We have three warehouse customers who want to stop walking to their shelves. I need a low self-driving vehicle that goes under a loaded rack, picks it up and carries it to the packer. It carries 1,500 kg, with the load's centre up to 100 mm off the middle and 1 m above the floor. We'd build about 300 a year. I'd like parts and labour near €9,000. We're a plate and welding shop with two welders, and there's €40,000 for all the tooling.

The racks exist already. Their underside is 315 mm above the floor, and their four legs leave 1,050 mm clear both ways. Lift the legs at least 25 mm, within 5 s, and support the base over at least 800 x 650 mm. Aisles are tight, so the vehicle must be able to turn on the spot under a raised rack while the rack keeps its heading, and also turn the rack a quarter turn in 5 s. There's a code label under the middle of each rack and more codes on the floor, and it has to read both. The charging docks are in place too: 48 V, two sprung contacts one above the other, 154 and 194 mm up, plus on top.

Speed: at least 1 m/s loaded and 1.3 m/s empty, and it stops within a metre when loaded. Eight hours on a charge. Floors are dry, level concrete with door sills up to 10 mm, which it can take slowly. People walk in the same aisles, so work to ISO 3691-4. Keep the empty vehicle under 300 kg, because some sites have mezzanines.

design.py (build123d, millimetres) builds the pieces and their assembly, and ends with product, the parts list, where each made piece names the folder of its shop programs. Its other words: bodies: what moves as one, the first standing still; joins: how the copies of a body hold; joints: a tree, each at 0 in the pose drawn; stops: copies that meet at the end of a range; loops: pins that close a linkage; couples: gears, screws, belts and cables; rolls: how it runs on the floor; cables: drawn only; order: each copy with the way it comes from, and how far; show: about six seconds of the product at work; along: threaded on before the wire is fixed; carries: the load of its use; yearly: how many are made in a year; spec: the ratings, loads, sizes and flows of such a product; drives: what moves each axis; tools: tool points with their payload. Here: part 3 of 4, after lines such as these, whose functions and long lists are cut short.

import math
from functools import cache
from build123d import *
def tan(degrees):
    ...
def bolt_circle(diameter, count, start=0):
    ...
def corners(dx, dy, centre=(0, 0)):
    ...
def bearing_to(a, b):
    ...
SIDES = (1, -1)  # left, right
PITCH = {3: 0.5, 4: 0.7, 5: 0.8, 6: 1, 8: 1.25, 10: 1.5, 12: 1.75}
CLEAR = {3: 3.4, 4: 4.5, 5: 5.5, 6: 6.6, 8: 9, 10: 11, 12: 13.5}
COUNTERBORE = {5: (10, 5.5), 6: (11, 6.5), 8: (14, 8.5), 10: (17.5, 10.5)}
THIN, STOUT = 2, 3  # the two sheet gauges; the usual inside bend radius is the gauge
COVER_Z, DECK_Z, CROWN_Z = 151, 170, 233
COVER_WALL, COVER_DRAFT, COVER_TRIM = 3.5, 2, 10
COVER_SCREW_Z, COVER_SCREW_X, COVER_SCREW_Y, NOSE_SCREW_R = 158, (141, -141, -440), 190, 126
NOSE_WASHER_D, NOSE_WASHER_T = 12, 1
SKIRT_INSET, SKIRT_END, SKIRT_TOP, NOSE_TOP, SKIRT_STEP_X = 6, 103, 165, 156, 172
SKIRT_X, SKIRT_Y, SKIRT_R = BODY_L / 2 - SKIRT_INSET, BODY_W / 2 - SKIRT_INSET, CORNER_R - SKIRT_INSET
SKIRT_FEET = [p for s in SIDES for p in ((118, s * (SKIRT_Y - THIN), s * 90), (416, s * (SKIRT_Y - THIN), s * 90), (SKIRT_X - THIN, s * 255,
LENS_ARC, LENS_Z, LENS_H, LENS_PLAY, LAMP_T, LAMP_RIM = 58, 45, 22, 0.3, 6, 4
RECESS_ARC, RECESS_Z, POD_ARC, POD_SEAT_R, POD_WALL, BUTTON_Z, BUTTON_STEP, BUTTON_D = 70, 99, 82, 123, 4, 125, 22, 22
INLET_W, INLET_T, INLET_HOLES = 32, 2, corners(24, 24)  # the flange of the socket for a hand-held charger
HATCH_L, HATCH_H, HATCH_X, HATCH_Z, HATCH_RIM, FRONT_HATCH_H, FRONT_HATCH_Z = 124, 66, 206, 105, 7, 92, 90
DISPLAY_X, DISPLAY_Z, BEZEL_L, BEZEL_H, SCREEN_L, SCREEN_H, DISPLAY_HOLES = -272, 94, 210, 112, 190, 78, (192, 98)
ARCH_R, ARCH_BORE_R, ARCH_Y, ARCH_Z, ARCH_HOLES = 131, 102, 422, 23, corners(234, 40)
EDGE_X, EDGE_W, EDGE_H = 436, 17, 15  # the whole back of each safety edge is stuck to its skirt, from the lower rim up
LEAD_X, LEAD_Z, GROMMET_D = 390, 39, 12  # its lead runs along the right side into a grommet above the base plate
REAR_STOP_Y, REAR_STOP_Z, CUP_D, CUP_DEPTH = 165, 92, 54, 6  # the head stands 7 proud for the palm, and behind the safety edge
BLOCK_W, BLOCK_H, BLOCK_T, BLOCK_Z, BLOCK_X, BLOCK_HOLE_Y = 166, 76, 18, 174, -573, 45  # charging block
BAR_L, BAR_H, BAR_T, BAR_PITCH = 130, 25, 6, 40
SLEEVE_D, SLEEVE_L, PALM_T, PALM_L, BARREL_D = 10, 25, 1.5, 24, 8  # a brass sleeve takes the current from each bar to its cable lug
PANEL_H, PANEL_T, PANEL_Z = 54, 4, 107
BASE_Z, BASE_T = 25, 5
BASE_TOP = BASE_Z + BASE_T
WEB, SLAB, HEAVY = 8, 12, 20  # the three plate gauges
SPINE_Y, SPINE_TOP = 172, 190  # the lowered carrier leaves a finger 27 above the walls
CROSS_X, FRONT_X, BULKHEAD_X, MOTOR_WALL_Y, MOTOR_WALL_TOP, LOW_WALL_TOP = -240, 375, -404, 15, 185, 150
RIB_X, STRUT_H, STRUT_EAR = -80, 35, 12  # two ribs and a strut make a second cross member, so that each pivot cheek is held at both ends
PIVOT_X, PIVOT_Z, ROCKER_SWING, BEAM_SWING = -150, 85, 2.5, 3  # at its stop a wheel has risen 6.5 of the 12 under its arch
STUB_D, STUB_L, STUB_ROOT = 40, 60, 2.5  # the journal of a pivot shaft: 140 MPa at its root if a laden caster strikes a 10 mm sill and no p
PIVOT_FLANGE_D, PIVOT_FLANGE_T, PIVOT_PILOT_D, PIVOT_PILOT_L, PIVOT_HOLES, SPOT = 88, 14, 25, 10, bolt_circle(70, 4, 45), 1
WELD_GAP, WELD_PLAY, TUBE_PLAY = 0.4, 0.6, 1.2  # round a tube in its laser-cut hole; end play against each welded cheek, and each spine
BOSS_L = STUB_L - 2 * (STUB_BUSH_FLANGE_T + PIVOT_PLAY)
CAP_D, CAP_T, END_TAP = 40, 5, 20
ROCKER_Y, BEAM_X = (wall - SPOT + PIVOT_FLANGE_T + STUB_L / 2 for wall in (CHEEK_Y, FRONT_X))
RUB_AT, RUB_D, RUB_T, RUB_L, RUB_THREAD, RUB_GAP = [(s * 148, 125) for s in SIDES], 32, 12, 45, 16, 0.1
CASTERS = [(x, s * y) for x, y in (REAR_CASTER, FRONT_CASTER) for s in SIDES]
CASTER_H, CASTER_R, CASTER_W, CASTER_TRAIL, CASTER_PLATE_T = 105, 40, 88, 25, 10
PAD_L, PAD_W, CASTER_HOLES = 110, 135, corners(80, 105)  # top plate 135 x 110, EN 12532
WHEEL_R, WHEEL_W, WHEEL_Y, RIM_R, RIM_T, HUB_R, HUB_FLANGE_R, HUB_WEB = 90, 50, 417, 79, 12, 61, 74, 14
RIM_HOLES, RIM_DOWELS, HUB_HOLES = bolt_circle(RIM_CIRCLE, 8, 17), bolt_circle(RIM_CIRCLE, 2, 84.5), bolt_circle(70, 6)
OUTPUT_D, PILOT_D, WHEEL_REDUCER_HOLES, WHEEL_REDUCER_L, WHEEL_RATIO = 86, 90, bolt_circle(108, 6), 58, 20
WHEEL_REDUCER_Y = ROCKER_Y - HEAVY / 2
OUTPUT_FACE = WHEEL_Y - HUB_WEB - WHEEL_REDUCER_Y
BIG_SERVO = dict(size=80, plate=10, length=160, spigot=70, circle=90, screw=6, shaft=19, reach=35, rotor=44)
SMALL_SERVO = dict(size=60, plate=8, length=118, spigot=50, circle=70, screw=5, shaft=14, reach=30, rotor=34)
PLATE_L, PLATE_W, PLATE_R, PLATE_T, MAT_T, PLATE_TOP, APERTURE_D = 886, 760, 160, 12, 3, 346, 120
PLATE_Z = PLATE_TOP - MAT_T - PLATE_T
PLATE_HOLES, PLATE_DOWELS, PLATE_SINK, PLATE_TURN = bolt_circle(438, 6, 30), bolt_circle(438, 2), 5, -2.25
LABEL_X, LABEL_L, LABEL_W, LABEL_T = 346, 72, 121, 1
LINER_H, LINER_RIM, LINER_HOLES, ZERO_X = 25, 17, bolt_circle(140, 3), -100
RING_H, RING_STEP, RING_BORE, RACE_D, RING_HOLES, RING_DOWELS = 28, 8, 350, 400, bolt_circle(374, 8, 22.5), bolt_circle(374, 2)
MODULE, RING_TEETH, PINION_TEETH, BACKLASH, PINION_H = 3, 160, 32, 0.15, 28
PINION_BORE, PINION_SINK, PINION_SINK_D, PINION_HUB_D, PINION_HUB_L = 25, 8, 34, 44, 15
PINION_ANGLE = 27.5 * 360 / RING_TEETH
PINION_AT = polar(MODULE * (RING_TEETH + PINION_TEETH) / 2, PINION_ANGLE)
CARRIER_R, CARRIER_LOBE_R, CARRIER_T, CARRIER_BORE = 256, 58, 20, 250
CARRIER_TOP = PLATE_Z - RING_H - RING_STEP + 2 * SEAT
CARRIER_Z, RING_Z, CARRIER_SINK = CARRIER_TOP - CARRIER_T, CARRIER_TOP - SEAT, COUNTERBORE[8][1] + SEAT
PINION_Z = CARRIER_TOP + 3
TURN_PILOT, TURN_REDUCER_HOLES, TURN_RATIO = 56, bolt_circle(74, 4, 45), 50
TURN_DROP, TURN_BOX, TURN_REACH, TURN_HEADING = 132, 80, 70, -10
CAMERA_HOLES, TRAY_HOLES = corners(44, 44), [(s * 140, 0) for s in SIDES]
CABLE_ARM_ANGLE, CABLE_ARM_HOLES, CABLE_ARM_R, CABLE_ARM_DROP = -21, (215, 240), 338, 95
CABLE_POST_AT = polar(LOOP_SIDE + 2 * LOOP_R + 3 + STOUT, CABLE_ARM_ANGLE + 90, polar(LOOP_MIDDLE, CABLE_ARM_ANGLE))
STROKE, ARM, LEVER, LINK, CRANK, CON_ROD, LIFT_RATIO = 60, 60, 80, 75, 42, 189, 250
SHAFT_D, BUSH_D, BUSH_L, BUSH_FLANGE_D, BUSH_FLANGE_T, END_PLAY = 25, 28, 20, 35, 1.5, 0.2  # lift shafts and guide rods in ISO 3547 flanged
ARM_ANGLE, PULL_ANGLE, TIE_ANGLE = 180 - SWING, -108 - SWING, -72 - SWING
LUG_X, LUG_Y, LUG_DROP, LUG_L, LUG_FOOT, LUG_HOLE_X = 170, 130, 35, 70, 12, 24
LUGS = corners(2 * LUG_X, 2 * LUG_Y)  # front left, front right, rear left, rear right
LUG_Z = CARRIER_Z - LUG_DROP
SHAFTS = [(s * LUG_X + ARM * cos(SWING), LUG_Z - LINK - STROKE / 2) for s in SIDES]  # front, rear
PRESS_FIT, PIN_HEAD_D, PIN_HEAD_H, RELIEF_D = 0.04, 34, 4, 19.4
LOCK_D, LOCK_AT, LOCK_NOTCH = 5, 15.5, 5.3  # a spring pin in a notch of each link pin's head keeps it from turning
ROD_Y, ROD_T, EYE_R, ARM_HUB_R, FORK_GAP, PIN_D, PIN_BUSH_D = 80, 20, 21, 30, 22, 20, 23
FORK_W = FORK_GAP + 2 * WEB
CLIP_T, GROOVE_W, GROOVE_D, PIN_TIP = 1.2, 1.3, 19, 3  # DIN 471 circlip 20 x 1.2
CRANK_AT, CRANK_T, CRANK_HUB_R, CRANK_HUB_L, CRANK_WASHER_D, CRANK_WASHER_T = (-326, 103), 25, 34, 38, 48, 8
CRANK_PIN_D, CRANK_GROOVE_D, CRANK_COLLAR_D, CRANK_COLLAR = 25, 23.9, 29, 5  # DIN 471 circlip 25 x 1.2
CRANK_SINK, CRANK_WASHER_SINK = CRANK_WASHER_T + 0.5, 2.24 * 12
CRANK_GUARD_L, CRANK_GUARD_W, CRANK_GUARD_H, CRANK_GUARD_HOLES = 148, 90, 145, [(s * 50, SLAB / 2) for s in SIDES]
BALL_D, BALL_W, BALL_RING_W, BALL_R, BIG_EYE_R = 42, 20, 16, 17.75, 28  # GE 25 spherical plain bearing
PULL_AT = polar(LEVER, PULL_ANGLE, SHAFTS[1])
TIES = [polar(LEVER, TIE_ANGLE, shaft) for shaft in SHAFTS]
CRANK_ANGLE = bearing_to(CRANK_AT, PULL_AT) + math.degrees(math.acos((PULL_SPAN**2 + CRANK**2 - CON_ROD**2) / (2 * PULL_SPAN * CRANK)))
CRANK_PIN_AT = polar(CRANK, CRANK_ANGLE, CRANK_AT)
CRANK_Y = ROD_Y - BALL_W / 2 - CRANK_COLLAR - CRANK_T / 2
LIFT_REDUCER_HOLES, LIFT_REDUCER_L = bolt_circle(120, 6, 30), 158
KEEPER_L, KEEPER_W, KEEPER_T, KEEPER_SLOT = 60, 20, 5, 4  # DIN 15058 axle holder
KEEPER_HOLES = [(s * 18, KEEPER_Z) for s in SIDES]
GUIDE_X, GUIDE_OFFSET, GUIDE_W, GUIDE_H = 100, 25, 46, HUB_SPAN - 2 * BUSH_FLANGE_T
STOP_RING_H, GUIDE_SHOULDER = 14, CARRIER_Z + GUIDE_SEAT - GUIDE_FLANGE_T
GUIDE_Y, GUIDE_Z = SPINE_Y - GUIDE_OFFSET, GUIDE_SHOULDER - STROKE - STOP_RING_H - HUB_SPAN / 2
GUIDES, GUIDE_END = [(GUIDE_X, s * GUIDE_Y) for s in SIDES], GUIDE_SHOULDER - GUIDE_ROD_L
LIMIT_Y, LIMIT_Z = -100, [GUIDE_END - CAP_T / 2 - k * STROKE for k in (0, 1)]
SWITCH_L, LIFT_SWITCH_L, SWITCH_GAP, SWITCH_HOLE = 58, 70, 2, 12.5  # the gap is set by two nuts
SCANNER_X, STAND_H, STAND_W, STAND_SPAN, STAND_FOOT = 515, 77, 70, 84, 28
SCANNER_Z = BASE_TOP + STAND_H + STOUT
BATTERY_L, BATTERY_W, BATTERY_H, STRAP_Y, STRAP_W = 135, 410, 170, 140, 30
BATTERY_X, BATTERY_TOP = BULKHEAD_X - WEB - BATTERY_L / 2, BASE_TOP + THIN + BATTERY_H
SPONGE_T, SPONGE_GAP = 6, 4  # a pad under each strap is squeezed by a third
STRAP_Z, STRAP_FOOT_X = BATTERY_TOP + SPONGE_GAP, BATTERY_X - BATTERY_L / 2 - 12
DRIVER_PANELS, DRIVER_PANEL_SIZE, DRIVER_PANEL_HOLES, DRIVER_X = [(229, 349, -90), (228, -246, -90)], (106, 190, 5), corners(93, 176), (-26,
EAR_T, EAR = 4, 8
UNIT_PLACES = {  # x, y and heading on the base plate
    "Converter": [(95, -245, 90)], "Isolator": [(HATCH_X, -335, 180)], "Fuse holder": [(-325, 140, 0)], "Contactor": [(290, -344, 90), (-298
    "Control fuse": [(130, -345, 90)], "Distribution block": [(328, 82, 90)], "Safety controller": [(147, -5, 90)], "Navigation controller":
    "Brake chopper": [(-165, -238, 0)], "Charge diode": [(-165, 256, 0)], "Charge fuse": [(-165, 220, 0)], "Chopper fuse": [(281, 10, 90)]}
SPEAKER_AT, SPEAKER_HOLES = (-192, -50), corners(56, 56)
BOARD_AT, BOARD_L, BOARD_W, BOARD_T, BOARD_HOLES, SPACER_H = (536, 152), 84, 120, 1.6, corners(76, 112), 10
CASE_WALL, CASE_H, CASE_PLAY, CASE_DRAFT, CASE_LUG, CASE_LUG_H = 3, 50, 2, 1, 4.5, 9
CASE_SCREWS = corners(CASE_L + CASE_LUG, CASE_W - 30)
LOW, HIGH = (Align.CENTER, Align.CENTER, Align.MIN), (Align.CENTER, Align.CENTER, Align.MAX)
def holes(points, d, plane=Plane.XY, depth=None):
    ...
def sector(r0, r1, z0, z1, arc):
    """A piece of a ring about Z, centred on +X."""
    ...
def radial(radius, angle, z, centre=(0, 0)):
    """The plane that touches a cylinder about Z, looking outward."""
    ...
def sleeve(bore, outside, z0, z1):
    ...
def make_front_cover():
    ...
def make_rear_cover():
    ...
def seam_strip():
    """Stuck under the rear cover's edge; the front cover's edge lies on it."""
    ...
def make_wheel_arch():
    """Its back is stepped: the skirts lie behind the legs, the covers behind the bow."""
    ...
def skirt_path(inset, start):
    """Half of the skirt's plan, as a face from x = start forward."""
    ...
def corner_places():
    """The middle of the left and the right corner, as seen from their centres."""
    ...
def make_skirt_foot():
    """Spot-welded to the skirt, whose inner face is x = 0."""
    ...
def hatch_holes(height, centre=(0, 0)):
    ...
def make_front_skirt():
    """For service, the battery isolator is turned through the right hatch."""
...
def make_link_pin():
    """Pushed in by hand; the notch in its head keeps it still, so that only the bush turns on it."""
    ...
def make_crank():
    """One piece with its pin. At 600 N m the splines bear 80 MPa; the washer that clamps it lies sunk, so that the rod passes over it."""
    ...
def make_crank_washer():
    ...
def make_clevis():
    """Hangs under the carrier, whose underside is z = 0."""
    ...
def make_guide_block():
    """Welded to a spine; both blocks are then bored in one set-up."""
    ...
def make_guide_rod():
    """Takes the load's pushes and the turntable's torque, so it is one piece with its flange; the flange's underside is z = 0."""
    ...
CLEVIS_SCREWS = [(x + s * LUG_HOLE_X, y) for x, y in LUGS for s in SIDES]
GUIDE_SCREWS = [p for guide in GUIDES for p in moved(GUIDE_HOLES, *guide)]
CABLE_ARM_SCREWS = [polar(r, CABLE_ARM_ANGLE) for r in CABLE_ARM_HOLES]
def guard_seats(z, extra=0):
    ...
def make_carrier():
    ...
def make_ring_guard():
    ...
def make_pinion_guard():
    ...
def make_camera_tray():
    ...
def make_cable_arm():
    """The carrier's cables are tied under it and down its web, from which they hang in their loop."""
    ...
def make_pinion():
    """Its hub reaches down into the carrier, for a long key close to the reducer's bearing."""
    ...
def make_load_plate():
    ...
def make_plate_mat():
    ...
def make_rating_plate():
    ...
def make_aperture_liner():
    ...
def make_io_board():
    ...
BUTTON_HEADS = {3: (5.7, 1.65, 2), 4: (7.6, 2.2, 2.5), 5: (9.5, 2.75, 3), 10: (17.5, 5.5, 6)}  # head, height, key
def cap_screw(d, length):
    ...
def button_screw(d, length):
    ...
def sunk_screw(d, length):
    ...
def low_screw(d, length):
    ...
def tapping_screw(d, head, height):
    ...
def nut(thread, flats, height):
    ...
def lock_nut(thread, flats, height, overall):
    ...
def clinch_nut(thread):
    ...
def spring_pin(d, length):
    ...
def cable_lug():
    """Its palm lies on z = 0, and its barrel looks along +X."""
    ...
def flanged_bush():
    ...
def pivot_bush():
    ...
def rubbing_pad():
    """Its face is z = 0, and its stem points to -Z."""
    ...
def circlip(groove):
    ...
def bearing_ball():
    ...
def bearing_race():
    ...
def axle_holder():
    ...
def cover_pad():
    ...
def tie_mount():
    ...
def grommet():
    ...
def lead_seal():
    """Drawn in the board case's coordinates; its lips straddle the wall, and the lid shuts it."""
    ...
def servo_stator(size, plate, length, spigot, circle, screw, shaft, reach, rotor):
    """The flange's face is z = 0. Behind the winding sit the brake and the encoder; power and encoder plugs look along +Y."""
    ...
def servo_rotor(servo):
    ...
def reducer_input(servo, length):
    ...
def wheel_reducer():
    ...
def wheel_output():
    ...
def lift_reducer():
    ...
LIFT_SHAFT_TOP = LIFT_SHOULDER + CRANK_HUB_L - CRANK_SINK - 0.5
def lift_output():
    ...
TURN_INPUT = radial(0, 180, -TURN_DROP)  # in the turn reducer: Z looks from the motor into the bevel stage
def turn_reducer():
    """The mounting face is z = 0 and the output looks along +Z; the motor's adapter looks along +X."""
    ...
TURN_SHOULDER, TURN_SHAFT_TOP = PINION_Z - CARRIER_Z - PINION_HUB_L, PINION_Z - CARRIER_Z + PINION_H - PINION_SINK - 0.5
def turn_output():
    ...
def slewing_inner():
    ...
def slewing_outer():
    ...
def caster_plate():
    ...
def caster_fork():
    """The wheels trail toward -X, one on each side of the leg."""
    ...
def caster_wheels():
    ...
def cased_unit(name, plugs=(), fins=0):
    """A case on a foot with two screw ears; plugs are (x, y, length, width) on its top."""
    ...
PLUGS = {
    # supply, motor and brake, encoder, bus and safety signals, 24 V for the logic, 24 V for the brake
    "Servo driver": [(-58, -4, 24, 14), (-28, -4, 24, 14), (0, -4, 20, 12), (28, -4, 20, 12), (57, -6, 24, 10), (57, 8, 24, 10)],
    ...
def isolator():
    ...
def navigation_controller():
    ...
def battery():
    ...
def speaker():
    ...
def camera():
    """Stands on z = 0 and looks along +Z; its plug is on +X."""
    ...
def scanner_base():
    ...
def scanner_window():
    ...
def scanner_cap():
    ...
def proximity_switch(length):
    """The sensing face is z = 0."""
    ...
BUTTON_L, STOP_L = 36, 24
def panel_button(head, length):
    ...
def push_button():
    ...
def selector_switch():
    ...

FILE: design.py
def charging_socket():
    with BuildPart() as part:
        add(panel_button([(0, 3), (9.5, 3), (9.5, 8), (11, 8), (11, 0.5)], BUTTON_L))
        with BuildSketch():
            RectangleRounded(INLET_W, INLET_W, 3)
        extrude(amount=INLET_T)
        holes([(s * 4.5, 0) for s in SIDES], 4, Plane.XY.offset(3), 12)
        holes([(s * 2, 6) for s in SIDES], 2, Plane.XY.offset(3), 8)  # the pilot contacts, which the plug bridges
        holes(INLET_HOLES, CLEAR[3])
    return part.part


def stop_button():
    return panel_button([(0, 15), (9, 14.5), (14, 13), (15, 11), (15, 7), (9, 6), (9, 3), (13, 3), (13, 0)], STOP_L)


def display():
    """Its flange lies behind the skirt, on z = 0. A column of keys stands beside the screen."""
    with BuildPart() as part:
        Box(BEZEL_L - 4, BEZEL_H - 2, 6, align=HIGH)
        Box(SCREEN_L - 6, SCREEN_H, 22, align=HIGH)
        Box(SCREEN_L, SCREEN_H, 1.5, align=LOW)
        with Locations((-15, 0, 1)):
            Box(146, SCREEN_H - 8, 1, align=LOW, mode=Mode.SUBTRACT)
        with Locations((75, 0, 1.5)), GridLocations(1, 14, 1, 5):
            Box(13, 11, 1, align=LOW)
        holes(corners(*DISPLAY_HOLES), 4)
    return part.part

def led_module():
    return sector(SKIRT_R - THIN - LAMP_T, SKIRT_R - THIN, LENS_Z - LAMP_RIM, LENS_Z + LENS_H + LAMP_RIM, LENS_ARC + 6)


def safety_edge():
    with BuildPart() as part:
        extrude(Pos(0, 0, BASE_Z) * skirt_path(-EDGE_W, EDGE_X), EDGE_H)
        fillet([e for e in part.edges() if e.bounding_box().size.Z < 0.001 and e.center().X > EDGE_X + 1], EDGE_H / 2 - 1)
        extrude(skirt_path(0, 0), COVER_Z, mode=Mode.SUBTRACT)
    return part.part


def board_spacer():
    with BuildPart() as part:
        with BuildSketch():
            RegularPolygon(2.75, 6, major_radius=False)
        extrude(amount=SPACER_H)
        Cylinder(1.5, CASE_WALL + BASE_T, align=HIGH)
        holes([(0, 0)], 3, Plane.XY.offset(SPACER_H), 7)
    return part.part


# ---------------------------------------------------------------- where each copy sits

UP, DOWN, AHEAD, BEHIND, LEFT, RIGHT = (0, 0, 1), (0, 0, -1), (1, 0, 0), (-1, 0, 0), (0, 1, 0), (0, -1, 0)
FLIP, TURNED = Rot(180, 0, 0), Rot(0, 0, 180)


def upright(x, y, z, angle=0):
    """For plates that stand along the vehicle: their Y is up, and they are turned by angle in their plane."""
    return Pos(x, y, z) * Rot(90, 0, 0) * Rot(0, 0, angle)


def facing(heading, x, y, z):
    """Z looks level along the heading, and Y is up."""
    return radial(0, heading, z, (x, y)).location


def spread(places, points, z=0, turn=Location()):
    return [place * Pos(*p, z) * turn for place in places for p in points]


def level(points, z, turn=Location()):
    return spread([Location()], points, z, turn)


def pair(places, z):
    """Back to back, z from the middle of each place."""
    return [place * turn * Pos(0, 0, z) for place in places for turn in (Location(), FLIP)]


def shifted(places, z, turn=Location()):
    return spread(places, [(0, 0)], z, turn)


wheels = [facing(s * 90, 0, s * WHEEL_Y, WHEEL_R) for s in SIDES]
wheel_reducers = [facing(s * 90, 0, s * WHEEL_REDUCER_Y, WHEEL_R) for s in SIDES]
lift_drive = facing(90, CRANK_AT[0], MOTOR_WALL_Y, CRANK_AT[1])
turn_axis = Pos(*PINION_AT, CARRIER_Z)
turn_drive = turn_axis * Rot(0, 0, TURN_HEADING)
turn_input = turn_drive * TURN_INPUT.location
turn_servo = turn_input * Pos(0, 0, -TURN_REACH)
big_servos = shifted(wheel_reducers, -WHEEL_REDUCER_L) + shifted([lift_drive], -LIFT_REDUCER_L)
pivots = [facing(s * 90, PIVOT_X, s * ROCKER_Y, PIVOT_Z) for s in SIDES] + [facing(0, BEAM_X, 0, PIVOT_Z)]
pivot_shafts = shifted(pivots, -STUB_L / 2 - PIVOT_FLANGE_T)
tubes = [upright(x, 0, z) for x, z in SHAFTS]
keepers = shifted(tubes, SPINE_Y + WEB)
guide_blocks = [Pos(x, y, GUIDE_Z) * turn for (x, y), turn in zip(GUIDES, (Location(), TURNED))]
pivot_caps, end_caps = shifted(pivots, STUB_L / 2), level(GUIDES, GUIDE_END, FLIP)
crank = upright(CRANK_AT[0], CRANK_Y, CRANK_AT[1], CRANK_ANGLE - 90)
crank_washer = crank * Pos(0, 0, CRANK_SINK - CRANK_WASHER_T - CRANK_T / 2) * FLIP
crank_guard = Pos(CRANK_AT[0], MOTOR_WALL_Y, MOTOR_WALL_TOP)
big_end = upright(CRANK_PIN_AT[0], ROD_Y, CRANK_PIN_AT[1], bearing_to(CRANK_PIN_AT, PULL_AT))
# the middle of each forked joint: four under the links, four above them, both ends of the tie rod, the connecting rod's small end
forks = ([upright(x, y, z, angle) for z, angle in ((LUG_Z - LINK, ARM_ANGLE + 180), (LUG_Z, 90)) for x, y in LUGS]
         + [upright(x, ROD_Y, z, angle + 180) for (x, z), angle in zip((*TIES, PULL_AT), (TIE_ANGLE, TIE_ANGLE, PULL_ANGLE))])
pinion = Pos(*PINION_AT, PINION_Z) * Rot(0, 0, PINION_ANGLE)
plate = Pos(0, 0, PLATE_Z) * Rot(0, 0, PLATE_TURN)
body_corners = corner_places() + [TURNED * p for p in corner_places()]  # front left, front right, rear right, rear left
on_pod = lambda corner, angle: body_corners[corner] * radial(POD_SEAT_R, angle, BUTTON_Z).location
power_button, inlet, start_button, selector = [on_pod(corner, s * BUTTON_STEP) for corner in (0, 1) for s in (-1, 1)]
stop_cup = facing(180, THIN - SKIRT_X, REAR_STOP_Y, REAR_STOP_Z)
stop_buttons = [on_pod(1, 0), stop_cup * Pos(0, 0, -CUP_DEPTH)]
hatches, front_hatch = [facing(s * 90, HATCH_X, s * SKIRT_Y, HATCH_Z) for s in SIDES], facing(0, SKIRT_X, 0, FRONT_HATCH_Z)
hatch_seats = spread(hatches, hatch_holes(HATCH_H)) + spread([front_hatch], hatch_holes(FRONT_HATCH_H))
board_case = Pos(*BOARD_AT, BASE_TOP)
bezel = facing(-90, DISPLAY_X, -SKIRT_Y, DISPLAY_Z)
arches = [facing(s * 90, 0, s * SKIRT_Y, WHEEL_R) for s in SIDES]
block = facing(180, BLOCK_X, 0, BLOCK_Z)
bars = spread([block], bar_holes(0), BLOCK_T)  # plus above, minus below
driver_panels = [Pos(x, y, BASE_TOP) * Rot(0, 0, heading) for x, y, heading in DRIVER_PANELS]
scanner = Pos(SCANNER_X, 0, SCANNER_Z)
floor_camera = Pos(0, 0, BASE_TOP + STAND_H - STOUT) * Rot(0, 0, -90) * FLIP
limit_switches = [facing(-90, GUIDE_X, CAP_D / 2 + SWITCH_GAP - GUIDE_Y, z) for z in LIMIT_Z]
cover_face = SKIRT_INSET - (COVER_SCREW_Z - BUTTON_HEADS[4][0] / 2 - COVER_Z) * tan(COVER_DRAFT)
cover_seats = [facing(s * 90, x, s * SKIRT_Y, COVER_SCREW_Z) for x in COVER_SCREW_X for s in SIDES] + [facing(180, -SKIRT_X, s * COVER_SCREW_Y, COVER_SCREW_Z) for s in SIDES]
nose_screws = [p * Pos(NOSE_SCREW_R, 0, DECK_Z) for p in corner_places()]
# the harness's mounts: the piece that they are stuck to, the way they face, and their places
TIE_MOUNTS = [
    ("Carrier-1", DOWN, [(x, y, CARRIER_Z) for x, y in ((115, 195), (55, 130), (100, -100), (-102, -102))]),
    ("Camera tray-1", DOWN, [(71, 10, CARRIER_Z - STOUT)]),
    ("Base plate-1", UP, [(x, y, BASE_TOP) for x, y in ((-390, -330), (-265, -305), (-175, 45), (-165, -110), (20, -105), (45, 50), (50, 120), (140, -105), (160, -150),
        (195, -105), (205, 200), (210, 280), (230, -390), (250, 5), (255, 255), (285, -150), (285, 155), (330, -355), (330, -320), (330, 210), (340, 385), (400, 50),
        (455, -365), (465, -70), (465, 50), (470, 385), (475, -175), (515, -320), (530, -255), (580, -70), (580, 35))]),
    ("Bulkhead-1", AHEAD, [(-404, -60, 190)]),
    ("Cross wall-1", AHEAD, [(-240, -90, 175), (-240, 45, 135)]),
    ("Cross wall-1", BEHIND, [(-248, -195, 170), (-248, -70, 175)]),
    ("Front wall-1", AHEAD, [(375, -175, 70), (375, -115, 80), (375, -70, 135), (375, 95, 120)]),
    ("Front wall-1", BEHIND, [(363, -115, 85), (363, -25, 90)]),
    ("Rib-1", AHEAD, [(-76, 215, 155)]),
    ("Rib-2", AHEAD, [(-76, -225, 145)]),
    ("Spine-1", LEFT, [(80, 180, 140), (260, 180, 155)]),
    ("Spine-1", RIGHT, [(55, 172, 175), (335, 172, 135)]),
    ("Spine-2", RIGHT, [(-220, -180, 175), (-45, -180, 175), (45, -180, 175), (75, -180, 170), (155, -180, 145), (175, -180, 170), (265, -180, 155), (320, -180, 135)]),
    ("Strut-1", AHEAD, [(-76, 25, 175), (-76, 155, 175)]),
]

PLACES = {
    "Base plate": [Pos(0, 0, BASE_Z)],
    **{name: [facing(heading - 90, x, y, 0) for x, y, heading in places] for name, (_, _, places) in WALLS.items()},
    "Strut": [facing(0, RIB_X, 0, 0)],
    "Guide block": guide_blocks,
    "Battery tray": [Pos(BATTERY_X, 0, BASE_TOP)],
    "Grommet": [facing(-90, s * LEAD_X, THIN - SKIRT_Y, LEAD_Z) for s in SIDES],
    "Pivot shaft": pivot_shafts,
    "Pivot screw": spread(pivot_shafts, PIVOT_HOLES, PIVOT_FLANGE_T - COUNTERBORE[8][1]),
    "Rocker": [upright(0, s * ROCKER_Y, 0) for s in SIDES],
    "Cross beam": [facing(0, BEAM_X, 0, 0)],
    "Pivot boss": pivots,
    "Pivot bush": pair(pivots, BOSS_L / 2),
    "Pivot cap": pivot_caps,
    "Rubbing pad": [facing(0, BEAM_X - HEAVY / 2 - RUB_GAP, *at) for at in RUB_AT],
    "Rubbing pad nut": pair([facing(0, FRONT_X - SLAB / 2, *at) for at in RUB_AT], SLAB / 2),
    "Flanged bush": pair(tubes, SPINE_Y - BUSH_FLANGE_T - TUBE_PLAY) + pair(guide_blocks, GUIDE_H / 2),
    "End cap": end_caps,
    "End screw": shifted(pivot_caps + end_caps, CAP_T),
    "Caster pad": level(CASTERS, CASTER_H),
    "Caster plate": level(CASTERS, 0),
    "Caster fork": level(CASTERS, 0),
    "Caster wheels": [upright(x - CASTER_TRAIL, y, CASTER_R) for x, y in CASTERS],
    "Caster screw": spread(level(CASTERS, CASTER_H - CASTER_PLATE_T), CASTER_HOLES, 0, FLIP),  # from below, so that a caster is changed through the base plate
    "Wheel reducer": wheel_reducers,
    "Wheel reducer output": wheel_reducers,
    "Wheel reducer input": wheel_reducers,
    "Wheel reducer screw": spread(wheel_reducers, WHEEL_REDUCER_HOLES, HEAVY),
    "Servo stator": big_servos,
    "Servo rotor": big_servos,
    "Servo screw": spread(big_servos, bolt_circle(BIG_SERVO["circle"], 4, 45), -BIG_SERVO["plate"], FLIP),
    "Wheel hub": wheels,
    "Wheel rim": wheels,
    "Tyre": wheels,
    "Rim dowel": spread(wheels, RIM_DOWELS, -2 * RIM_T),
    "Wheel screw": spread(wheels, HUB_HOLES + RIM_HOLES, -COUNTERBORE[6][1]),
    "Lift reducer": [lift_drive],
    "Lift reducer output": [lift_drive * Rot(0, 0, 270 - CRANK_ANGLE)],
    "Lift reducer input": [lift_drive],
    "Lift reducer screw": spread([lift_drive], LIFT_REDUCER_HOLES, SLAB),
    "Crank": [crank],
    "Crank washer": [crank_washer],
    "Crank screw, thread lock": [crank_washer],
    "Crank circlip": shifted([big_end], BALL_W / 2 - CRANK_GRIP - GROOVE_W),
    "Rod bearing ball": [big_end],
    "Rod bearing race": [big_end],
    "Connecting rod": [big_end],
    "Torque tube": tubes,
    "Lift shaft": tubes,
    "Axle holder": keepers,
    "Axle holder screw": spread(keepers, KEEPER_HOLES, KEEPER_T),
    "Lift arm": [upright(x, s * LUG_Y + k * (FORK_GAP + WEB) / 2, z, ARM_ANGLE) for x, z in SHAFTS for s in SIDES for k in SIDES],
    "Front lever": [upright(SHAFTS[0][0], ROD_Y + k * (FORK_GAP + WEB) / 2, SHAFTS[0][1], TIE_ANGLE) for k in SIDES],
    "Rear lever": [upright(SHAFTS[1][0], ROD_Y + k * (FORK_GAP + WEB) / 2, SHAFTS[1][1], TIE_ANGLE) for k in SIDES],
    "Tie rod": [upright(TIES[1][0], ROD_Y, TIES[1][1])],
    "Lift link": [upright(x, y, LUG_Z - LINK, 90) for x, y in LUGS],
    "Pin bush": forks,
    "Link pin": shifted(forks, FORK_W / 2),
    "Circlip": shifted(forks, FORK_W / 2 - LINK_GRIP - GROOVE_W),
    "Lock pin": spread(forks, [(LOCK_AT, 0)], FORK_W / 2 - 6),
    "Crank guard": [crank_guard],
    "Crank guard screw": spread([crank_guard], CRANK_GUARD_HOLES, THIN),
    "Guide screw": level(GUIDE_SCREWS, CARRIER_TOP - CARRIER_SINK),
    "Guide rod": level(GUIDES, GUIDE_SHOULDER),
    "Stop ring": level(GUIDES, GUIDE_SHOULDER - STOP_RING_H) + level(GUIDES, GUIDE_END),
    "Carrier": [Pos(0, 0, CARRIER_Z)],
    "Clevis": level(LUGS, CARRIER_Z),
    "Clevis screw": level(CLEVIS_SCREWS, CARRIER_TOP - CARRIER_SINK),
    "Turn reducer": [turn_drive],
    "Turn reducer output": [turn_axis * Rot(0, 0, PINION_ANGLE)],
    "Turn reducer input": [turn_input],
    "Turn reducer screw": spread([turn_drive], TURN_REDUCER_HOLES, CARRIER_T - COUNTERBORE[6][1]),
    "Turn servo stator": [turn_servo],
    "Turn servo rotor": [turn_servo],
    "Turn servo screw": spread([turn_servo], bolt_circle(SMALL_SERVO["circle"], 4, 45), -SMALL_SERVO["plate"], FLIP),
    "Pinion": [pinion],
    "Pinion washer": shifted([pinion], PINION_H - PINION_SINK),
    "Pinion screw, thread lock": shifted([pinion], PINION_H - PINION_SINK + 2.5),
    "Slewing inner ring": [Pos(0, 0, RING_Z)],
    "Slewing gear ring": shifted([plate], RING_Z - PLATE_Z),
    "Ring dowel": level(RING_DOWELS, RING_Z - 14) + spread([plate], PLATE_DOWELS, PLATE_T - 29),
    "Ring screw": level(RING_HOLES, RING_Z + RING_H - COUNTERBORE[8][1]),
    "Ring guard": [Pos(0, 0, CARRIER_Z) * Rot(0, 0, PINION_ANGLE + 180)],
    "Pinion guard": [turn_axis * Rot(0, 0, PINION_ANGLE)],
    "Guard screw, thread lock": [seat.location for seat in guard_seats(CARRIER_Z + CARRIER_T / 2, THIN)],
    "Camera tray": [Pos(0, 0, CARRIER_Z)],
    "Cable arm": [Pos(0, 0, CARRIER_Z) * Rot(0, 0, CABLE_ARM_ANGLE)],
    "Tray screw, thread lock": level(TRAY_HOLES + CABLE_ARM_SCREWS, CARRIER_Z - STOUT, FLIP),
    "Camera": [Pos(0, 0, CARRIER_Z), floor_camera],
    "Camera screw, thread lock": spread([Pos(0, 0, CARRIER_Z), floor_camera], CAMERA_HOLES, -STOUT, FLIP),
    "Proximity switch": [Pos(ZERO_X, 0, PLATE_Z - 8 - SWITCH_GAP)],
    "Lift switch": limit_switches,  # top, bottom
    "Switch nut": pair([Pos(ZERO_X, 0, CARRIER_Z - STOUT / 2), *[facing(-90, GUIDE_X, LIMIT_Y + STOUT / 2, z) for z in LIMIT_Z]], STOUT / 2),
    "Limit bracket": [Pos(GUIDE_X, LIMIT_Y, BASE_TOP)],
    "Cable post": [Pos(*CABLE_POST_AT, BASE_TOP) * Rot(0, 0, CABLE_ARM_ANGLE - 90)],
    "Load plate": [plate],
    "Plate mat": shifted([plate], PLATE_T),
    "Rating plate": spread([plate], [(LABEL_X, 0)], PLATE_T),
    "Aperture liner": [plate],
    "Liner screw, thread lock": spread([plate], LINER_HOLES, -STOUT, FLIP),
    "Zero mark screw, thread lock": spread([plate], [(ZERO_X, 0)], 0, FLIP),
    "Plate screw, thread lock": spread([plate], PLATE_HOLES, PLATE_T - PLATE_SINK),
    "Sensor stand": [Pos(0, 0, BASE_TOP), Pos(SCANNER_X, 0, BASE_TOP) * Rot(0, 0, 90)],
    "Stand screw, thread lock": level(STAND_SCREWS + LIMIT_SCREWS + CABLE_POST_SCREWS, BASE_TOP + STOUT),
    "Scanner guard": [scanner],
    "Scanner": [scanner],
    "Scanner window": [scanner],
    "Scanner cap": [scanner],
    "Scanner screw": spread([scanner], CAMERA_HOLES, -2 * STOUT, FLIP),
    "Driver panel": driver_panels,
    "Panel screw": level(PANEL_SCREWS, BASE_TOP + DRIVER_PANEL_SIZE[2]),
    "Servo driver": spread(driver_panels, [(x, 0) for x in DRIVER_X], DRIVER_PANEL_SIZE[2], Rot(0, 0, 90)),  # left wheel, turntable, right wheel, lift
    **{name: [Pos(x, y, BASE_TOP) * Rot(0, 0, heading) for x, y, heading in places] for name, places in UNIT_PLACES.items()},
    "Speaker": [Pos(*SPEAKER_AT, BASE_TOP)],
    "Unit screw": level(UNIT_SCREWS, BASE_TOP + EAR_T) + spread(driver_panels, DRIVER_EARS, DRIVER_PANEL_SIZE[2] + EAR_T),
    "Board case": [board_case],
    "Board spacer": spread([board_case], BOARD_HOLES, CASE_WALL),
    "IO board": shifted([board_case], CASE_WALL + SPACER_H),
    "Board screw": spread([board_case], BOARD_HOLES, CASE_WALL + SPACER_H + BOARD_T),
    "Lead seal": [board_case],
    "Board lid": shifted([board_case], CASE_H),
    "Lid screw": spread([board_case], CASE_SCREWS, CASE_H + THIN),
    "Tie mount": [Plane(point, z_dir=way).location for _, way, points in TIE_MOUNTS for point in points],
    "Battery": [Pos(BATTERY_X, 0, BASE_TOP + THIN)],
    "Battery strap": level([(BATTERY_X, s * STRAP_Y) for s in SIDES], BASE_TOP),
    "Strap pad": level([(BATTERY_X, s * STRAP_Y) for s in SIDES], STRAP_Z),
    "Strap screw, thread lock": level(STRAP_SCREWS, BASE_TOP + THIN) + level([(BULKHEAD_X - WEB / 2, s * STRAP_Y) for s in SIDES], STRAP_Z + THIN),
    "Front skirt": [Location()],
    "Rear skirt": [TURNED],
    "Cover nut": shifted(cover_seats, -THIN, FLIP),
    "Cover pad": cover_seats,
    "Hatch nut": shifted(hatch_seats, -THIN, FLIP),
    "Skirt foot": [turn * Pos(x, y, BASE_TOP) * Rot(0, 0, heading) for turn in (Location(), TURNED) for x, y, heading in SKIRT_FEET],
    "Skirt screw, thread lock": level(ALL_SKIRT_SCREWS, BASE_TOP + THIN),
    "Wheel arch": arches,
    "Arch screw": spread(arches, ARCH_HOLES, -THIN, FLIP),
    "Hatch": hatches,
    "Front hatch": [front_hatch],
    "Hatch screw, thread lock": shifted(hatch_seats, THIN),
    "Display bezel": [bezel],
    "Display": shifted([bezel], -THIN),
    "Bezel screw": spread([bezel], corners(*DISPLAY_HOLES), THIN),
    "Left button pod": body_corners[:1],
    "Right button pod": body_corners[1:2],
    "Pod insert": shifted(nose_screws, -COVER_WALL),
    "Push button": [start_button],
    "Power button": [power_button],
    "Selector switch": [selector],
    "Charging socket": [inlet],
    "Socket screw": spread([inlet], INLET_HOLES, INLET_T),
    "Stop cup": [stop_cup],
    "Emergency stop button": stop_buttons,
    "Button nut": shifted([power_button, start_button, selector, stop_buttons[0]], -POD_WALL - 2, FLIP) + shifted(stop_buttons[1:], -3, FLIP),
    "Light lens": body_corners,
    "LED module": body_corners,
    "Safety edge": [Location(), TURNED],
    "Contact bracket": [Pos(BLOCK_X, 0, BASE_TOP)],
    "Bracket screw, thread lock": level(BRACKET_SCREWS, BASE_TOP + STOUT),
    "Contact block": [block],
    "Block screw": spread([block], [(s * BLOCK_HOLE_Y, 0) for s in SIDES], BLOCK_T - COUNTERBORE[5][1]),
    "Block nut": spread([block], [(s * BLOCK_HOLE_Y, 0) for s in SIDES], -STOUT, FLIP),
    "Charging bar": bars,
    "Bar screw": spread(bars, [(s * BLOCK_HOLE_Y, 0) for s in SIDES], BAR_T),
    "Terminal screw": shifted(bars, BAR_T),
    "Terminal sleeve": shifted(bars, -SLEEVE_L),
    "Cable lug": shifted(bars, -SLEEVE_L, Rot(0, 180, 0)),
    "Terminal nut": shifted(bars, -SLEEVE_L - PALM_T, FLIP),
    "Rear panel": [facing(180, -SKIRT_X, 0, PANEL_Z)],
    "Front cover": [Location()],
    "Rear cover": [Location()],
    "Seam strip": [Location(), TURNED],
    "Nose washer": nose_screws,
    "Cover screw": shifted(nose_screws, NOSE_WASHER_T) + shifted(cover_seats, cover_face),
}


def placed(name, piece):
    return [place * piece for place in PLACES[name]]


if __name__ == "__main__":
    assembly = Compound(children=[
        *placed("Base plate", make_base_plate()),  # Base plate
        *placed("Spine", make_spine()),  # Spine
        *placed("Cross wall", make_cross_wall()),  # Cross wall
        *placed("Front wall", make_front_wall()),  # Front wall
        *placed("Bulkhead", make_bulkhead()),  # Bulkhead
        *placed("Tail wall", make_tail_wall()),  # Tail wall
        *placed("Motor wall", make_motor_wall()),  # Motor wall
        *placed("Pivot cheek", make_pivot_cheek()),  # Pivot cheek
        *placed("Rib", make_rib()),  # Rib
        *placed("Strut", make_strut()),  # Strut
        *placed("Beam stop", make_beam_stop()),  # Beam stop
        *placed("Battery tray", make_battery_tray()),  # Battery tray
        *placed("Grommet", grommet()),  # Grommet
        *placed("Pivot shaft", make_pivot_shaft()),  # Pivot shaft
        *placed("Pivot screw", cap_screw(8, 16)),  # Pivot screw
        *placed("Rocker", make_rocker()),  # Rocker
        *placed("Cross beam", make_cross_beam()),  # Cross beam
        *placed("Pivot boss", make_pivot_boss()),  # Pivot boss
        *placed("Pivot bush", pivot_bush()),  # Pivot bush
        *placed("Pivot cap", make_pivot_cap()),  # Pivot cap
        *placed("Rubbing pad", rubbing_pad()),  # Rubbing pad
        *placed("Rubbing pad nut", nut(RUB_THREAD, 24, 8)),  # Rubbing pad nut
        *placed("Flanged bush", flanged_bush()),  # Flanged bush
        *placed("End cap", make_end_cap()),  # End cap
        *placed("End screw", cap_screw(10, 20)),  # End screw
        *placed("Caster pad", make_caster_pad()),  # Caster pad
        *placed("Caster plate", caster_plate()),  # Caster plate
        *placed("Caster fork", caster_fork()),  # Caster fork
        *placed("Caster wheels", caster_wheels()),  # Caster wheels
        *placed("Caster screw", cap_screw(10, 20)),  # Caster screw
        *placed("Wheel reducer", wheel_reducer()),  # Wheel reducer
        *placed("Wheel reducer output", wheel_output()),  # Wheel reducer output
        *placed("Wheel reducer input", reducer_input(BIG_SERVO, WHEEL_REDUCER_L)),  # Wheel reducer input
        *placed("Wheel reducer screw", cap_screw(8, 30)),  # Wheel reducer screw
        *placed("Servo stator", servo_stator(**BIG_SERVO)),  # Servo stator
        *placed("Servo rotor", servo_rotor(BIG_SERVO)),  # Servo rotor
        *placed("Servo screw", cap_screw(6, 20)),  # Servo screw
        *placed("Wheel hub", make_wheel_hub()),  # Wheel hub
        *placed("Wheel rim", make_wheel_rim()),  # Wheel rim
        *placed("Tyre", make_tyre()),  # Tyre
        *placed("Rim dowel", spring_pin(6, 20)),  # Rim dowel
        *placed("Wheel screw", cap_screw(6, 16)),  # Wheel screw
        *placed("Lift reducer", lift_reducer()),  # Lift reducer
        *placed("Lift reducer output", lift_output()),  # Lift reducer output
        *placed("Lift reducer input", reducer_input(BIG_SERVO, LIFT_REDUCER_L)),  # Lift reducer input
        *placed("Lift reducer screw", cap_screw(10, 25)),  # Lift reducer screw
        *placed("Crank", make_crank()),  # Crank
        *placed("Crank washer", make_crank_washer()),  # Crank washer
        *placed("Crank screw, thread lock", sunk_screw(12, 30)),  # Crank screw, thread lock
        *placed("Crank circlip", circlip(CRANK_GROOVE_D)),  # Crank circlip
        *placed("Rod bearing ball", bearing_ball()),  # Rod bearing ball
        *placed("Rod bearing race", bearing_race()),  # Rod bearing race
        *placed("Connecting rod", make_connecting_rod()),  # Connecting rod
        *placed("Torque tube", make_torque_tube()),  # Torque tube
        *placed("Lift shaft", make_lift_shaft()),  # Lift shaft
        *placed("Axle holder", axle_holder()),  # Axle holder
        *placed("Axle holder screw", cap_screw(8, 12)),  # Axle holder screw
        *placed("Lift arm", make_lift_arm()),  # Lift arm
        *placed("Front lever", make_front_lever()),  # Front lever
        *placed("Rear lever", make_rear_lever()),  # Rear lever
        *placed("Tie rod", make_tie_rod()),  # Tie rod
        *placed("Lift link", make_lift_link()),  # Lift link
        *placed("Pin bush", sleeve(PIN_D, PIN_BUSH_D + PRESS_FIT, -ROD_T / 2, ROD_T / 2)),  # Pin bush

        *placed("Link pin", make_link_pin()),  # Link pin
        *placed("Circlip", circlip(GROOVE_D)),  # Circlip
        *placed("Lock pin", spring_pin(LOCK_D, 10)),  # Lock pin
        *placed("Crank guard", make_crank_guard()),  # Crank guard
        *placed("Crank guard screw", cap_screw(5, 8)),  # Crank guard screw
        *placed("Guide block", make_guide_block()),  # Guide block
        *placed("Guide screw", cap_screw(8, 20)),  # Guide screw
        *placed("Guide rod", make_guide_rod()),  # Guide rod
        *placed("Stop ring", sleeve(SHAFT_D - 0.5, BUSH_FLANGE_D, 0, STOP_RING_H)),  # Stop ring
        *placed("Carrier", make_carrier()),  # Carrier
        *placed("Clevis", make_clevis()),  # Clevis
        *placed("Clevis screw", cap_screw(8, 20)),  # Clevis screw
        *placed("Turn reducer", turn_reducer()),  # Turn reducer
        *placed("Turn reducer output", turn_output()),  # Turn reducer output
        *placed("Turn reducer input", reducer_input(SMALL_SERVO, TURN_REACH)),  # Turn reducer input
        *placed("Turn reducer screw", cap_screw(6, 25)),  # Turn reducer screw
        *placed("Turn servo stator", servo_stator(**SMALL_SERVO)),  # Turn servo stator
        *placed("Turn servo rotor", servo_rotor(SMALL_SERVO)),  # Turn servo rotor
        *placed("Turn servo screw", cap_screw(5, 16)),  # Turn servo screw
        *placed("Pinion", make_pinion()),  # Pinion
        *placed("Pinion washer", sleeve(10.5, 30, 0, 2.5)),  # Pinion washer
        *placed("Pinion screw, thread lock", button_screw(10, 20)),  # Pinion screw, thread lock
        *placed("Slewing inner ring", slewing_inner()),  # Slewing inner ring
        *placed("Slewing gear ring", slewing_outer()),  # Slewing gear ring
        *placed("Ring dowel", spring_pin(8, 28)),  # Ring dowel
        *placed("Ring screw", cap_screw(8, 35)),  # Ring screw
        *placed("Ring guard", make_ring_guard()),  # Ring guard
        *placed("Pinion guard", make_pinion_guard()),  # Pinion guard
        *placed("Guard screw, thread lock", button_screw(4, 8)),  # Guard screw, thread lock
        *placed("Camera tray", make_camera_tray()),  # Camera tray
        *placed("Cable arm", make_cable_arm()),  # Cable arm
        *placed("Tray screw, thread lock", cap_screw(5, 12)),  # Tray screw, thread lock
        *placed("Camera", camera()),  # Camera
        *placed("Camera screw, thread lock", cap_screw(4, 8)),  # Camera screw, thread lock
        *placed("Proximity switch", proximity_switch(SWITCH_L)),  # Proximity switch
        *placed("Lift switch", proximity_switch(LIFT_SWITCH_L)),  # Lift switch
        *placed("Switch nut", nut(12, 18, 6)),  # Switch nut
        *placed("Limit bracket", make_limit_bracket()),  # Limit bracket
        *placed("Cable post", make_cable_post()),  # Cable post
        *placed("Load plate", make_load_plate()),  # Load plate
        *placed("Plate mat", make_plate_mat()),  # Plate mat
        *placed("Rating plate", make_rating_plate()),  # Rating plate
        *placed("Aperture liner", make_aperture_liner()),  # Aperture liner
        *placed("Liner screw, thread lock", cap_screw(4, 12)),  # Liner screw, thread lock
        *placed("Zero mark screw, thread lock", cap_screw(8, 10)),  # Zero mark screw, thread lock
        *placed("Plate screw, thread lock", low_screw(10, 25)),  # Plate screw, thread lock
        *placed("Sensor stand", make_sensor_stand()),  # Sensor stand
        *placed("Stand screw, thread lock", cap_screw(5, 8)),  # Stand screw, thread lock
        *placed("Scanner guard", make_scanner_guard()),  # Scanner guard
        *placed("Scanner", scanner_base()),  # Scanner
        *placed("Scanner window", scanner_window()),  # Scanner window
        *placed("Scanner cap", scanner_cap()),  # Scanner cap
        *placed("Scanner screw", cap_screw(4, 12)),  # Scanner screw
        *placed("Driver panel", make_driver_panel()),  # Driver panel
        *placed("Panel screw", cap_screw(4, 10)),  # Panel screw
        *placed("Servo driver", cased_unit("Servo driver", PLUGS["Servo driver"], 12)),  # Servo driver
        *placed("Converter", cased_unit("Converter", PLUGS["Converter"], 8)),  # Converter
        *placed("Isolator", isolator()),  # Isolator
        *placed("Fuse holder", cased_unit("Fuse holder", PLUGS["Fuse holder"])),  # Fuse holder
        *placed("Contactor", cased_unit("Contactor", PLUGS["Contactor"])),  # Contactor
        *placed("Control fuse", cased_unit("Control fuse", PLUGS["Control fuse"])),  # Control fuse
        *placed("Distribution block", cased_unit("Distribution block", PLUGS["Distribution block"])),  # Distribution block
        *placed("Safety controller", cased_unit("Safety controller", PLUGS["Safety controller"])),  # Safety controller
        *placed("Navigation controller", navigation_controller()),  # Navigation controller
        *placed("Brake chopper", cased_unit("Brake chopper", PLUGS["Brake chopper"], 8)),  # Brake chopper
        *placed("Charge diode", cased_unit("Charge diode", PLUGS["Charge diode"])),  # Charge diode
        *placed("Charge fuse", cased_unit("Charge fuse", PLUGS["Charge fuse"])),  # Charge fuse
        *placed("Chopper fuse", cased_unit("Chopper fuse", PLUGS["Chopper fuse"])),  # Chopper fuse
        *placed("Speaker", speaker()),  # Speaker
        *placed("Unit screw", cap_screw(4, 8)),  # Unit screw
        *placed("Board case", make_board_case()),  # Board case
        *placed("Board spacer", board_spacer()),  # Board spacer
        *placed("IO board", make_io_board()),  # IO board
        *placed("Board screw", button_screw(3, 6)),  # Board screw
        *placed("Lead seal", lead_seal()),  # Lead seal
        *placed("Board lid", make_board_lid()),  # Board lid
        *placed("Lid screw", tapping_screw(2.9, 5.5, 2.4)),  # Lid screw
        *placed("Tie mount", tie_mount()),  # Tie mount
        *placed("Battery", battery()),  # Battery
        *placed("Battery strap", make_battery_strap()),  # Battery strap
        *placed("Strap pad", Box(100, STRAP_W, SPONGE_T, align=HIGH)),  # Strap pad
        *placed("Strap screw, thread lock", cap_screw(5, 8)),  # Strap screw, thread lock
        *placed("Front skirt", make_front_skirt()),  # Front skirt
        *placed("Rear skirt", make_rear_skirt()),  # Rear skirt
        *placed("Cover nut", clinch_nut(4)),  # Cover nut
        *placed("Cover pad", cover_pad()),  # Cover pad
        *placed("Hatch nut", clinch_nut(3)),  # Hatch nut
        *placed("Skirt foot", make_skirt_foot()),  # Skirt foot
        *placed("Skirt screw, thread lock", button_screw(5, 8)),  # Skirt screw, thread lock
        *placed("Wheel arch", make_wheel_arch()),  # Wheel arch
        *placed("Arch screw", tapping_screw(3.5, 6.6, 2.9)),  # Arch screw
        *placed("Hatch", make_hatch()),  # Hatch
        *placed("Front hatch", make_front_hatch()),  # Front hatch
        *placed("Hatch screw, thread lock", button_screw(3, 6)),  # Hatch screw, thread lock
        *placed("Display bezel", make_display_bezel()),  # Display bezel
        *placed("Display", display()),  # Display
        *placed("Bezel screw", button_screw(4, 10)),  # Bezel screw
        *placed("Left button pod", make_left_button_pod()),  # Left button pod
        *placed("Right button pod", make_right_button_pod()),  # Right button pod
        *placed("Pod insert", sleeve(4, 5, -6, 0)),  # Pod insert
        *placed("Push button", push_button()),  # Push button
        *placed("Power button", push_button()),  # Power button
        *placed("Selector switch", selector_switch()),  # Selector switch
        *placed("Charging socket", charging_socket()),  # Charging socket
        *placed("Socket screw", tapping_screw(2.9, 5.5, 2.4)),  # Socket screw
        *placed("Stop cup", make_stop_cup()),  # Stop cup
        *placed("Emergency stop button", stop_button()),  # Emergency stop button
        *placed("Button nut", nut(BUTTON_D, 25, 4)),  # Button nut
        *placed("Light lens", make_light_lens()),  # Light lens
        *placed("LED module", led_module()),  # LED module
        *placed("Safety edge", safety_edge()),  # Safety edge
        *placed("Contact bracket", make_contact_bracket()),  # Contact bracket
        *placed("Bracket screw, thread lock", button_screw(5, 8)),  # Bracket screw, thread lock
        *placed("Contact block", make_contact_block()),  # Contact block
        *placed("Block screw", cap_screw(5, 25)),  # Block screw
        *placed("Block nut", lock_nut(5, 8, 4.7, 6.2)),  # Block nut
        *placed("Charging bar", make_charging_bar()),  # Charging bar
        *placed("Bar screw", sunk_screw(4, 16)),  # Bar screw
        *placed("Terminal screw", sunk_screw(6, 40)),  # Terminal screw
        *placed("Terminal sleeve", sleeve(6.2, SLEEVE_D, 0, SLEEVE_L)),  # Terminal sleeve
        *placed("Cable lug", cable_lug()),  # Cable lug
        *placed("Terminal nut", lock_nut(6, 10, 5.2, 7)),  # Terminal nut
        *placed("Rear panel", make_rear_panel()),  # Rear panel
        *placed("Front cover", make_front_cover()),  # Front cover
        *placed("Rear cover", make_rear_cover()),  # Rear cover
        *placed("Seam strip", seam_strip()),  # Seam strip
        *placed("Nose washer", sleeve(4.3, NOSE_WASHER_D, 0, NOSE_WASHER_T)),  # Nose washer
        *placed("Cover screw", button_screw(4, 10)),  # Cover screw
    ])


# ---------------------------------------------------------------- the product

SERVO = "servo motor 48 V 1000 W, 3 N m, 9 N m peak, 3200 rpm, with multi-turn absolute encoder and 5 N m brake, spring-applied, rated for emergency stops"
TURN_SERVO = "servo motor 48 V 400 W, 1.27 N m, 3.8 N m peak, 3000 rpm, with multi-turn absolute encoder and 1.3 N m brake"
WHEEL_REDUCER = f"planetary wheel reducer {WHEEL_RATIO}:1, 120 N m, 216 N m peak, sealed taper roller output bearings for 8 kN"
LIFT_REDUCER = f"planetary reducer size 142, {LIFT_RATIO}:1, 650 N m, 1170 N m peak, splined output shaft in taper roller bearings"
TURN_REDUCER = f"right-angle planetary reducer size 90, {TURN_RATIO}:1, 90 N m, 162 N m peak, keyed shafts"
SLEWING_RING = f"sealed four-point ball slewing bearing 350 x 486 x 36, external gear module {MODULE}, {RING_TEETH} teeth"
ROD_BEARING = "maintenance-free spherical plain bearing GE 25"
CASTER = "twin-wheel swivel caster 80 mm, 700 kg at 6 km/h, polyurethane"
SCANNER = "safety laser scanner (lidar) 24 V 6 W"


def made(folder, material, finish):
    return {"folder": folder, "material": material, "finish": finish}


def bought(name, finish, material, grams, **more):
    return {"bought": name, "finish": finish, "material": material, "grams": grams, **more}


def tapped(points, d, z0, z1, pitch=None):
    return [{"male": False, "d": d, "pitch": pitch or PITCH[d], "from": [*p, z0], "to": [*p, z1]} for p in points]


def male(d, pitch, z0, z1):
    return [{"male": True, "d": d, "pitch": pitch, "from": [0, 0, z0], "to": [0, 0, z1]}]


def adapter(servo, length, plane=Plane.XY):
    threads = tapped(bolt_circle(servo["circle"], 4, 45), servo["screw"], -length, 14 - length)
    return [{**thread, **{end: list(plane.from_local_coords(tuple(thread[end]))) for end in ("from", "to")}} for thread in threads]


PIECES = {
    "Base plate": made("base_plate", "mild steel S235", "#20262a paint"),
    "Spine": made("spine", "structural steel S355", "#34383b paint"),
    "Cross wall": made("cross_wall", "structural steel S355", "#34383b paint"),
    "Front wall": made("front_wall", "structural steel S355", "#34383b paint"),
    "Bulkhead": made("bulkhead", "structural steel S355", "#34383b paint"),
    "Tail wall": made("tail_wall", "structural steel S355", "#34383b paint"),
    "Motor wall": made("motor_wall", "structural steel S355", "#34383b paint"),
    "Pivot cheek": made("pivot_cheek", "structural steel S355", "#34383b paint"),
    "Rib": made("rib", "structural steel S355", "#34383b paint"),
    "Strut": made("strut", "structural steel S355", "#34383b paint"),
    "Beam stop": made("beam_stop", "structural steel S355", "#34383b paint"),
    "Battery tray": made("battery_tray", "steel DC01", "#34383b paint"),
    "Grommet": bought("rubber grommet 8 x 12 for 2 mm sheet", "black rubber", "rubber EPDM", 1),
    "Pivot shaft": made("pivot_shaft", "alloy steel 42CrMo4", "blackened steel"),
    "Pivot screw": {"bought": "ISO4762 M8x16"},
    "Rocker": made("rocker", "structural steel S355", "#34383b paint"),
    "Cross beam": made("cross_beam", "structural steel S355", "#34383b paint"),
    "Pivot boss": made("pivot_boss", "structural steel S355", "#34383b paint"),
    "Pivot bush": bought("flanged composite bush 40 x 44 x 26, steel-backed PTFE", "bronze", "bronze", 58),
    "Pivot cap": made("pivot_cap", "mild steel S235", "zinc steel"),
    "Rubbing pad": bought("thrust screw M16 x 45 with a 32 mm polyamide pad, 10 kN", "zinc steel", "steel", 95, threads=male(RUB_THREAD, 2, -RUB_T, -RUB_T - RUB_L)),
    "Rubbing pad nut": {"bought": "ISO4035 M16"},
    "Flanged bush": bought("flanged composite bush 25 x 28 x 21.5, steel-backed PTFE", "bronze", "bronze", 24),
    "End cap": made("end_cap", "mild steel S235", "zinc steel"),
    "End screw": {"bought": "ISO4762 M10x20"},
    "Caster pad": made("caster_pad", "structural steel S355", "#34383b paint"),
    "Caster plate": bought(CASTER, "zinc steel", "steel", 950),
    "Caster fork": bought(CASTER, "zinc steel", "steel", 700),
    "Caster wheels": bought(CASTER, "#2b2b2d plastic", "polyurethane on steel", 1150),
    "Caster screw": {"bought": "ISO4762 M10x20"},
    "Wheel reducer": bought(WHEEL_REDUCER, "#3a3d42 paint", "steel", 2600, threads=tapped(WHEEL_REDUCER_HOLES, 8, 0, -12) + adapter(BIG_SERVO, WHEEL_REDUCER_L)),
    "Wheel reducer output": bought(WHEEL_REDUCER, "steel", "steel", 1700, threads=tapped(HUB_HOLES, 6, OUTPUT_FACE, OUTPUT_FACE - 12)),
    "Wheel reducer input": bought(WHEEL_REDUCER, "steel", "steel", 160),
    "Wheel reducer screw": {"bought": "ISO4762 M8x30"},
    "Servo stator": bought(SERVO, "#1b1c1e paint", "aluminium", 2650),
    "Servo rotor": bought(SERVO, "steel", "steel", 900),
    "Servo screw": {"bought": "ISO4762 M6x20"},
    "Wheel hub": made("wheel_hub", "aluminium 6061-T6", "#262827 paint"),
    "Wheel rim": made("wheel_rim", "aluminium 6061-T6", "#262827 paint"),
    "Tyre": made("tyre", "TPU", "#c2561a rubber"),
    "Rim dowel": bought("spring pin ISO 8752 6 x 20", "blackened steel", "spring steel", 2.8),
    "Wheel screw": {"bought": "ISO4762 M6x16", "finish": "blackened steel"},
    "Lift reducer": bought(LIFT_REDUCER, "#8d9399 paint", "steel", 10500, threads=tapped(LIFT_REDUCER_HOLES, 10, 0, -18) + adapter(BIG_SERVO, LIFT_REDUCER_L)),
    "Lift reducer output": bought(LIFT_REDUCER, "steel", "steel", 3300, threads=tapped([(0, 0)], 12, LIFT_SHAFT_TOP, LIFT_SHAFT_TOP - 28)),
    "Lift reducer input": bought(LIFT_REDUCER, "steel", "steel", 160),
    "Lift reducer screw": {"bought": "ISO4762 M10x25"},
    "Crank": made("crank", "alloy steel 42CrMo4", "blackened steel"),
    "Crank washer": made("crank_washer", "steel C45", "blackened steel"),
    "Crank screw, thread lock": {"bought": "ISO10642 M12x30"},
    "Crank circlip": bought("circlip DIN 471 25 x 1.2", "blackened steel", "spring steel", 1.9, flexible=True),
    "Rod bearing ball": bought(ROD_BEARING, "steel", "steel", 60),
    "Rod bearing race": bought(ROD_BEARING, "blackened steel", "steel", 55),
    "Connecting rod": made("connecting_rod", "structural steel S355", "zinc steel"),
    "Torque tube": made("torque_tube", "structural steel S355", "#34383b paint"),
    "Lift shaft": made("lift_shaft", "hardened shaft steel", "steel"),
    "Axle holder": bought("axle holder DIN 15058 20 x 5", "zinc steel", "steel", 42),
    "Axle holder screw": {"bought": "ISO4762 M8x12"},
    "Lift arm": made("lift_arm", "structural steel S355", "#34383b paint"),
    "Front lever": made("front_lever", "structural steel S355", "#34383b paint"),
    "Rear lever": made("rear_lever", "structural steel S355", "#34383b paint"),
    "Tie rod": made("tie_rod", "structural steel S355", "zinc steel"),
    "Lift link": made("lift_link", "structural steel S355", "zinc steel"),
    "Pin bush": bought("composite bush 20 x 23 x 20, steel-backed PTFE", "bronze", "bronze", 15),
    "Link pin": made("link_pin", "alloy steel 42CrMo4", "blackened steel"),
    "Circlip": bought("circlip DIN 471 20 x 1.2", "blackened steel", "spring steel", 1.3, flexible=True),
    "Lock pin": bought("spring pin ISO 8752 5 x 10", "blackened steel", "spring steel", 1),
    "Crank guard": made("crank_guard", "steel DC01", "#20262a paint"),
    "Crank guard screw": {"bought": "ISO4762 M5x8"},
    "Guide block": made("guide_block", "structural steel S355", "#34383b paint"),
    "Guide screw": {"bought": "ISO4762 M8x20"},
    "Guide rod": made("guide_rod", "alloy steel 42CrMo4", "blackened steel"),
    "Stop ring": bought("rubber stop ring for 25 mm shaft, 35 x 14, 70 Shore A", "black rubber", "rubber NBR", 8),
    "Carrier": made("carrier", "aluminium 6061-T6", "#1c1d1f paint"),
    "Clevis": made("clevis", "structural steel S355", "blackened steel"),
    "Clevis screw": {"bought": "ISO4762 M8x20"},
    "Turn reducer": bought(TURN_REDUCER, "#4a4f57 paint", "steel", 3500, threads=tapped(TURN_REDUCER_HOLES, 6, 0, -15) + adapter(SMALL_SERVO, TURN_REACH, TURN_INPUT)),
    "Turn reducer output": bought(TURN_REDUCER, "steel", "steel", 1100, threads=tapped([(0, 0)], 10, TURN_SHAFT_TOP, TURN_SHAFT_TOP - 22)),
    "Turn reducer input": bought(TURN_REDUCER, "steel", "steel", 160),
    "Turn reducer screw": {"bought": "ISO4762 M6x25"},
    "Turn servo stator": bought(TURN_SERVO, "#1b1c1e paint", "aluminium", 1150),
    "Turn servo rotor": bought(TURN_SERVO, "steel", "steel", 420),
    "Turn servo screw": {"bought": "ISO4762 M5x16"},
    "Pinion": made("pinion", "alloy steel 42CrMo4", "blackened steel"),
    "Pinion washer": bought("large washer ISO 7093 M10", "zinc steel", "steel", 12),
    "Pinion screw, thread lock": {"bought": "ISO7380 M10x20"},
    "Slewing inner ring": bought(SLEWING_RING, "blackened steel", "steel", 6500),
    "Slewing gear ring": bought(SLEWING_RING, "blackened steel", "steel", 11500, threads=tapped(PLATE_HOLES, 10, RING_H + RING_STEP, RING_H + RING_STEP - 22)),
    "Ring dowel": bought("spring pin ISO 8752 8 x 28", "blackened steel", "spring steel", 6.8),
    "Ring screw": {"bought": "ISO4762 M8x35"},
    "Ring guard": made("ring_guard", "steel DC01", "#20262a paint"),
    "Pinion guard": made("pinion_guard", "steel DC01", "#20262a paint"),
    "Guard screw, thread lock": {"bought": "ISO7380 M4x8"},
    "Camera tray": made("camera_tray", "steel DC01", "#20262a paint"),
    "Cable arm": made("cable_arm", "steel DC01", "#20262a paint"),
    "Tray screw, thread lock": {"bought": "ISO4762 M5x12"},
    "Camera": bought("code reading camera with ring light, 24 V 4 W", "#1b1c1e paint", "aluminium", 160, threads=tapped(CAMERA_HOLES, 4, 0, 8)),
    "Camera screw, thread lock": {"bought": "ISO4762 M4x8"},
    "Proximity switch": bought("inductive proximity sensor M12 x 1, range 4 mm, 24 V PNP", "chrome", "brass", 25, threads=male(12, 1, -1, 6 - SWITCH_L)),
    "Lift switch": bought("fail-safe inductive proximity sensor M12 x 1, range 4 mm, 24 V, two OSSD outputs", "chrome", "stainless steel", 35, threads=male(12, 1, -1, 6 - LIFT_SWITCH_L)),
    "Switch nut": {"bought": "ISO4035 M12x1"},
    "Limit bracket": made("limit_bracket", "steel DC01", "zinc steel"),
    "Cable post": made("cable_post", "steel DC01", "zinc steel"),
    "Load plate": made("load_plate", "aluminium 6061-T6", "#1c1d1f paint"),
    "Plate mat": made("plate_mat", "rubber NBR", "#2c2c30 rubber"),
    "Rating plate": made("rating_plate", "aluminium 5052-H32", "#717377 paint"),
    "Aperture liner": made("aperture_liner", "aluminium 6061-T6", "#1c1d1f paint"),
    "Liner screw, thread lock": {"bought": "ISO4762 M4x12"},
    "Zero mark screw, thread lock": {"bought": "ISO4762 M8x10"},
    "Plate screw, thread lock": bought("low-head cap screw DIN 7984 M10 x 25, class 10.9", "zinc steel", "steel", 20, threads=male(10, PITCH[10], 0, -25)),
    "Sensor stand": made("sensor_stand", "steel DC01", "zinc steel"),
    "Stand screw, thread lock": {"bought": "ISO4762 M5x8"},
    "Scanner guard": made("scanner_guard", "structural steel S355", "#20262a paint"),
    "Scanner": bought(SCANNER, "#15161a plastic", "aluminium", 450, threads=tapped(CAMERA_HOLES, 4, 0, 9)),
    "Scanner window": bought(SCANNER, "#4a0d14 plastic", "PC", 120),
    "Scanner cap": bought(SCANNER, "#15161a plastic", "PC", 30),
    "Scanner screw": {"bought": "ISO4762 M4x12"},
    "Driver panel": made("driver_panel", "aluminium 5052-H32", "aluminium"),
    "Panel screw": {"bought": "ISO4762 M4x10"},
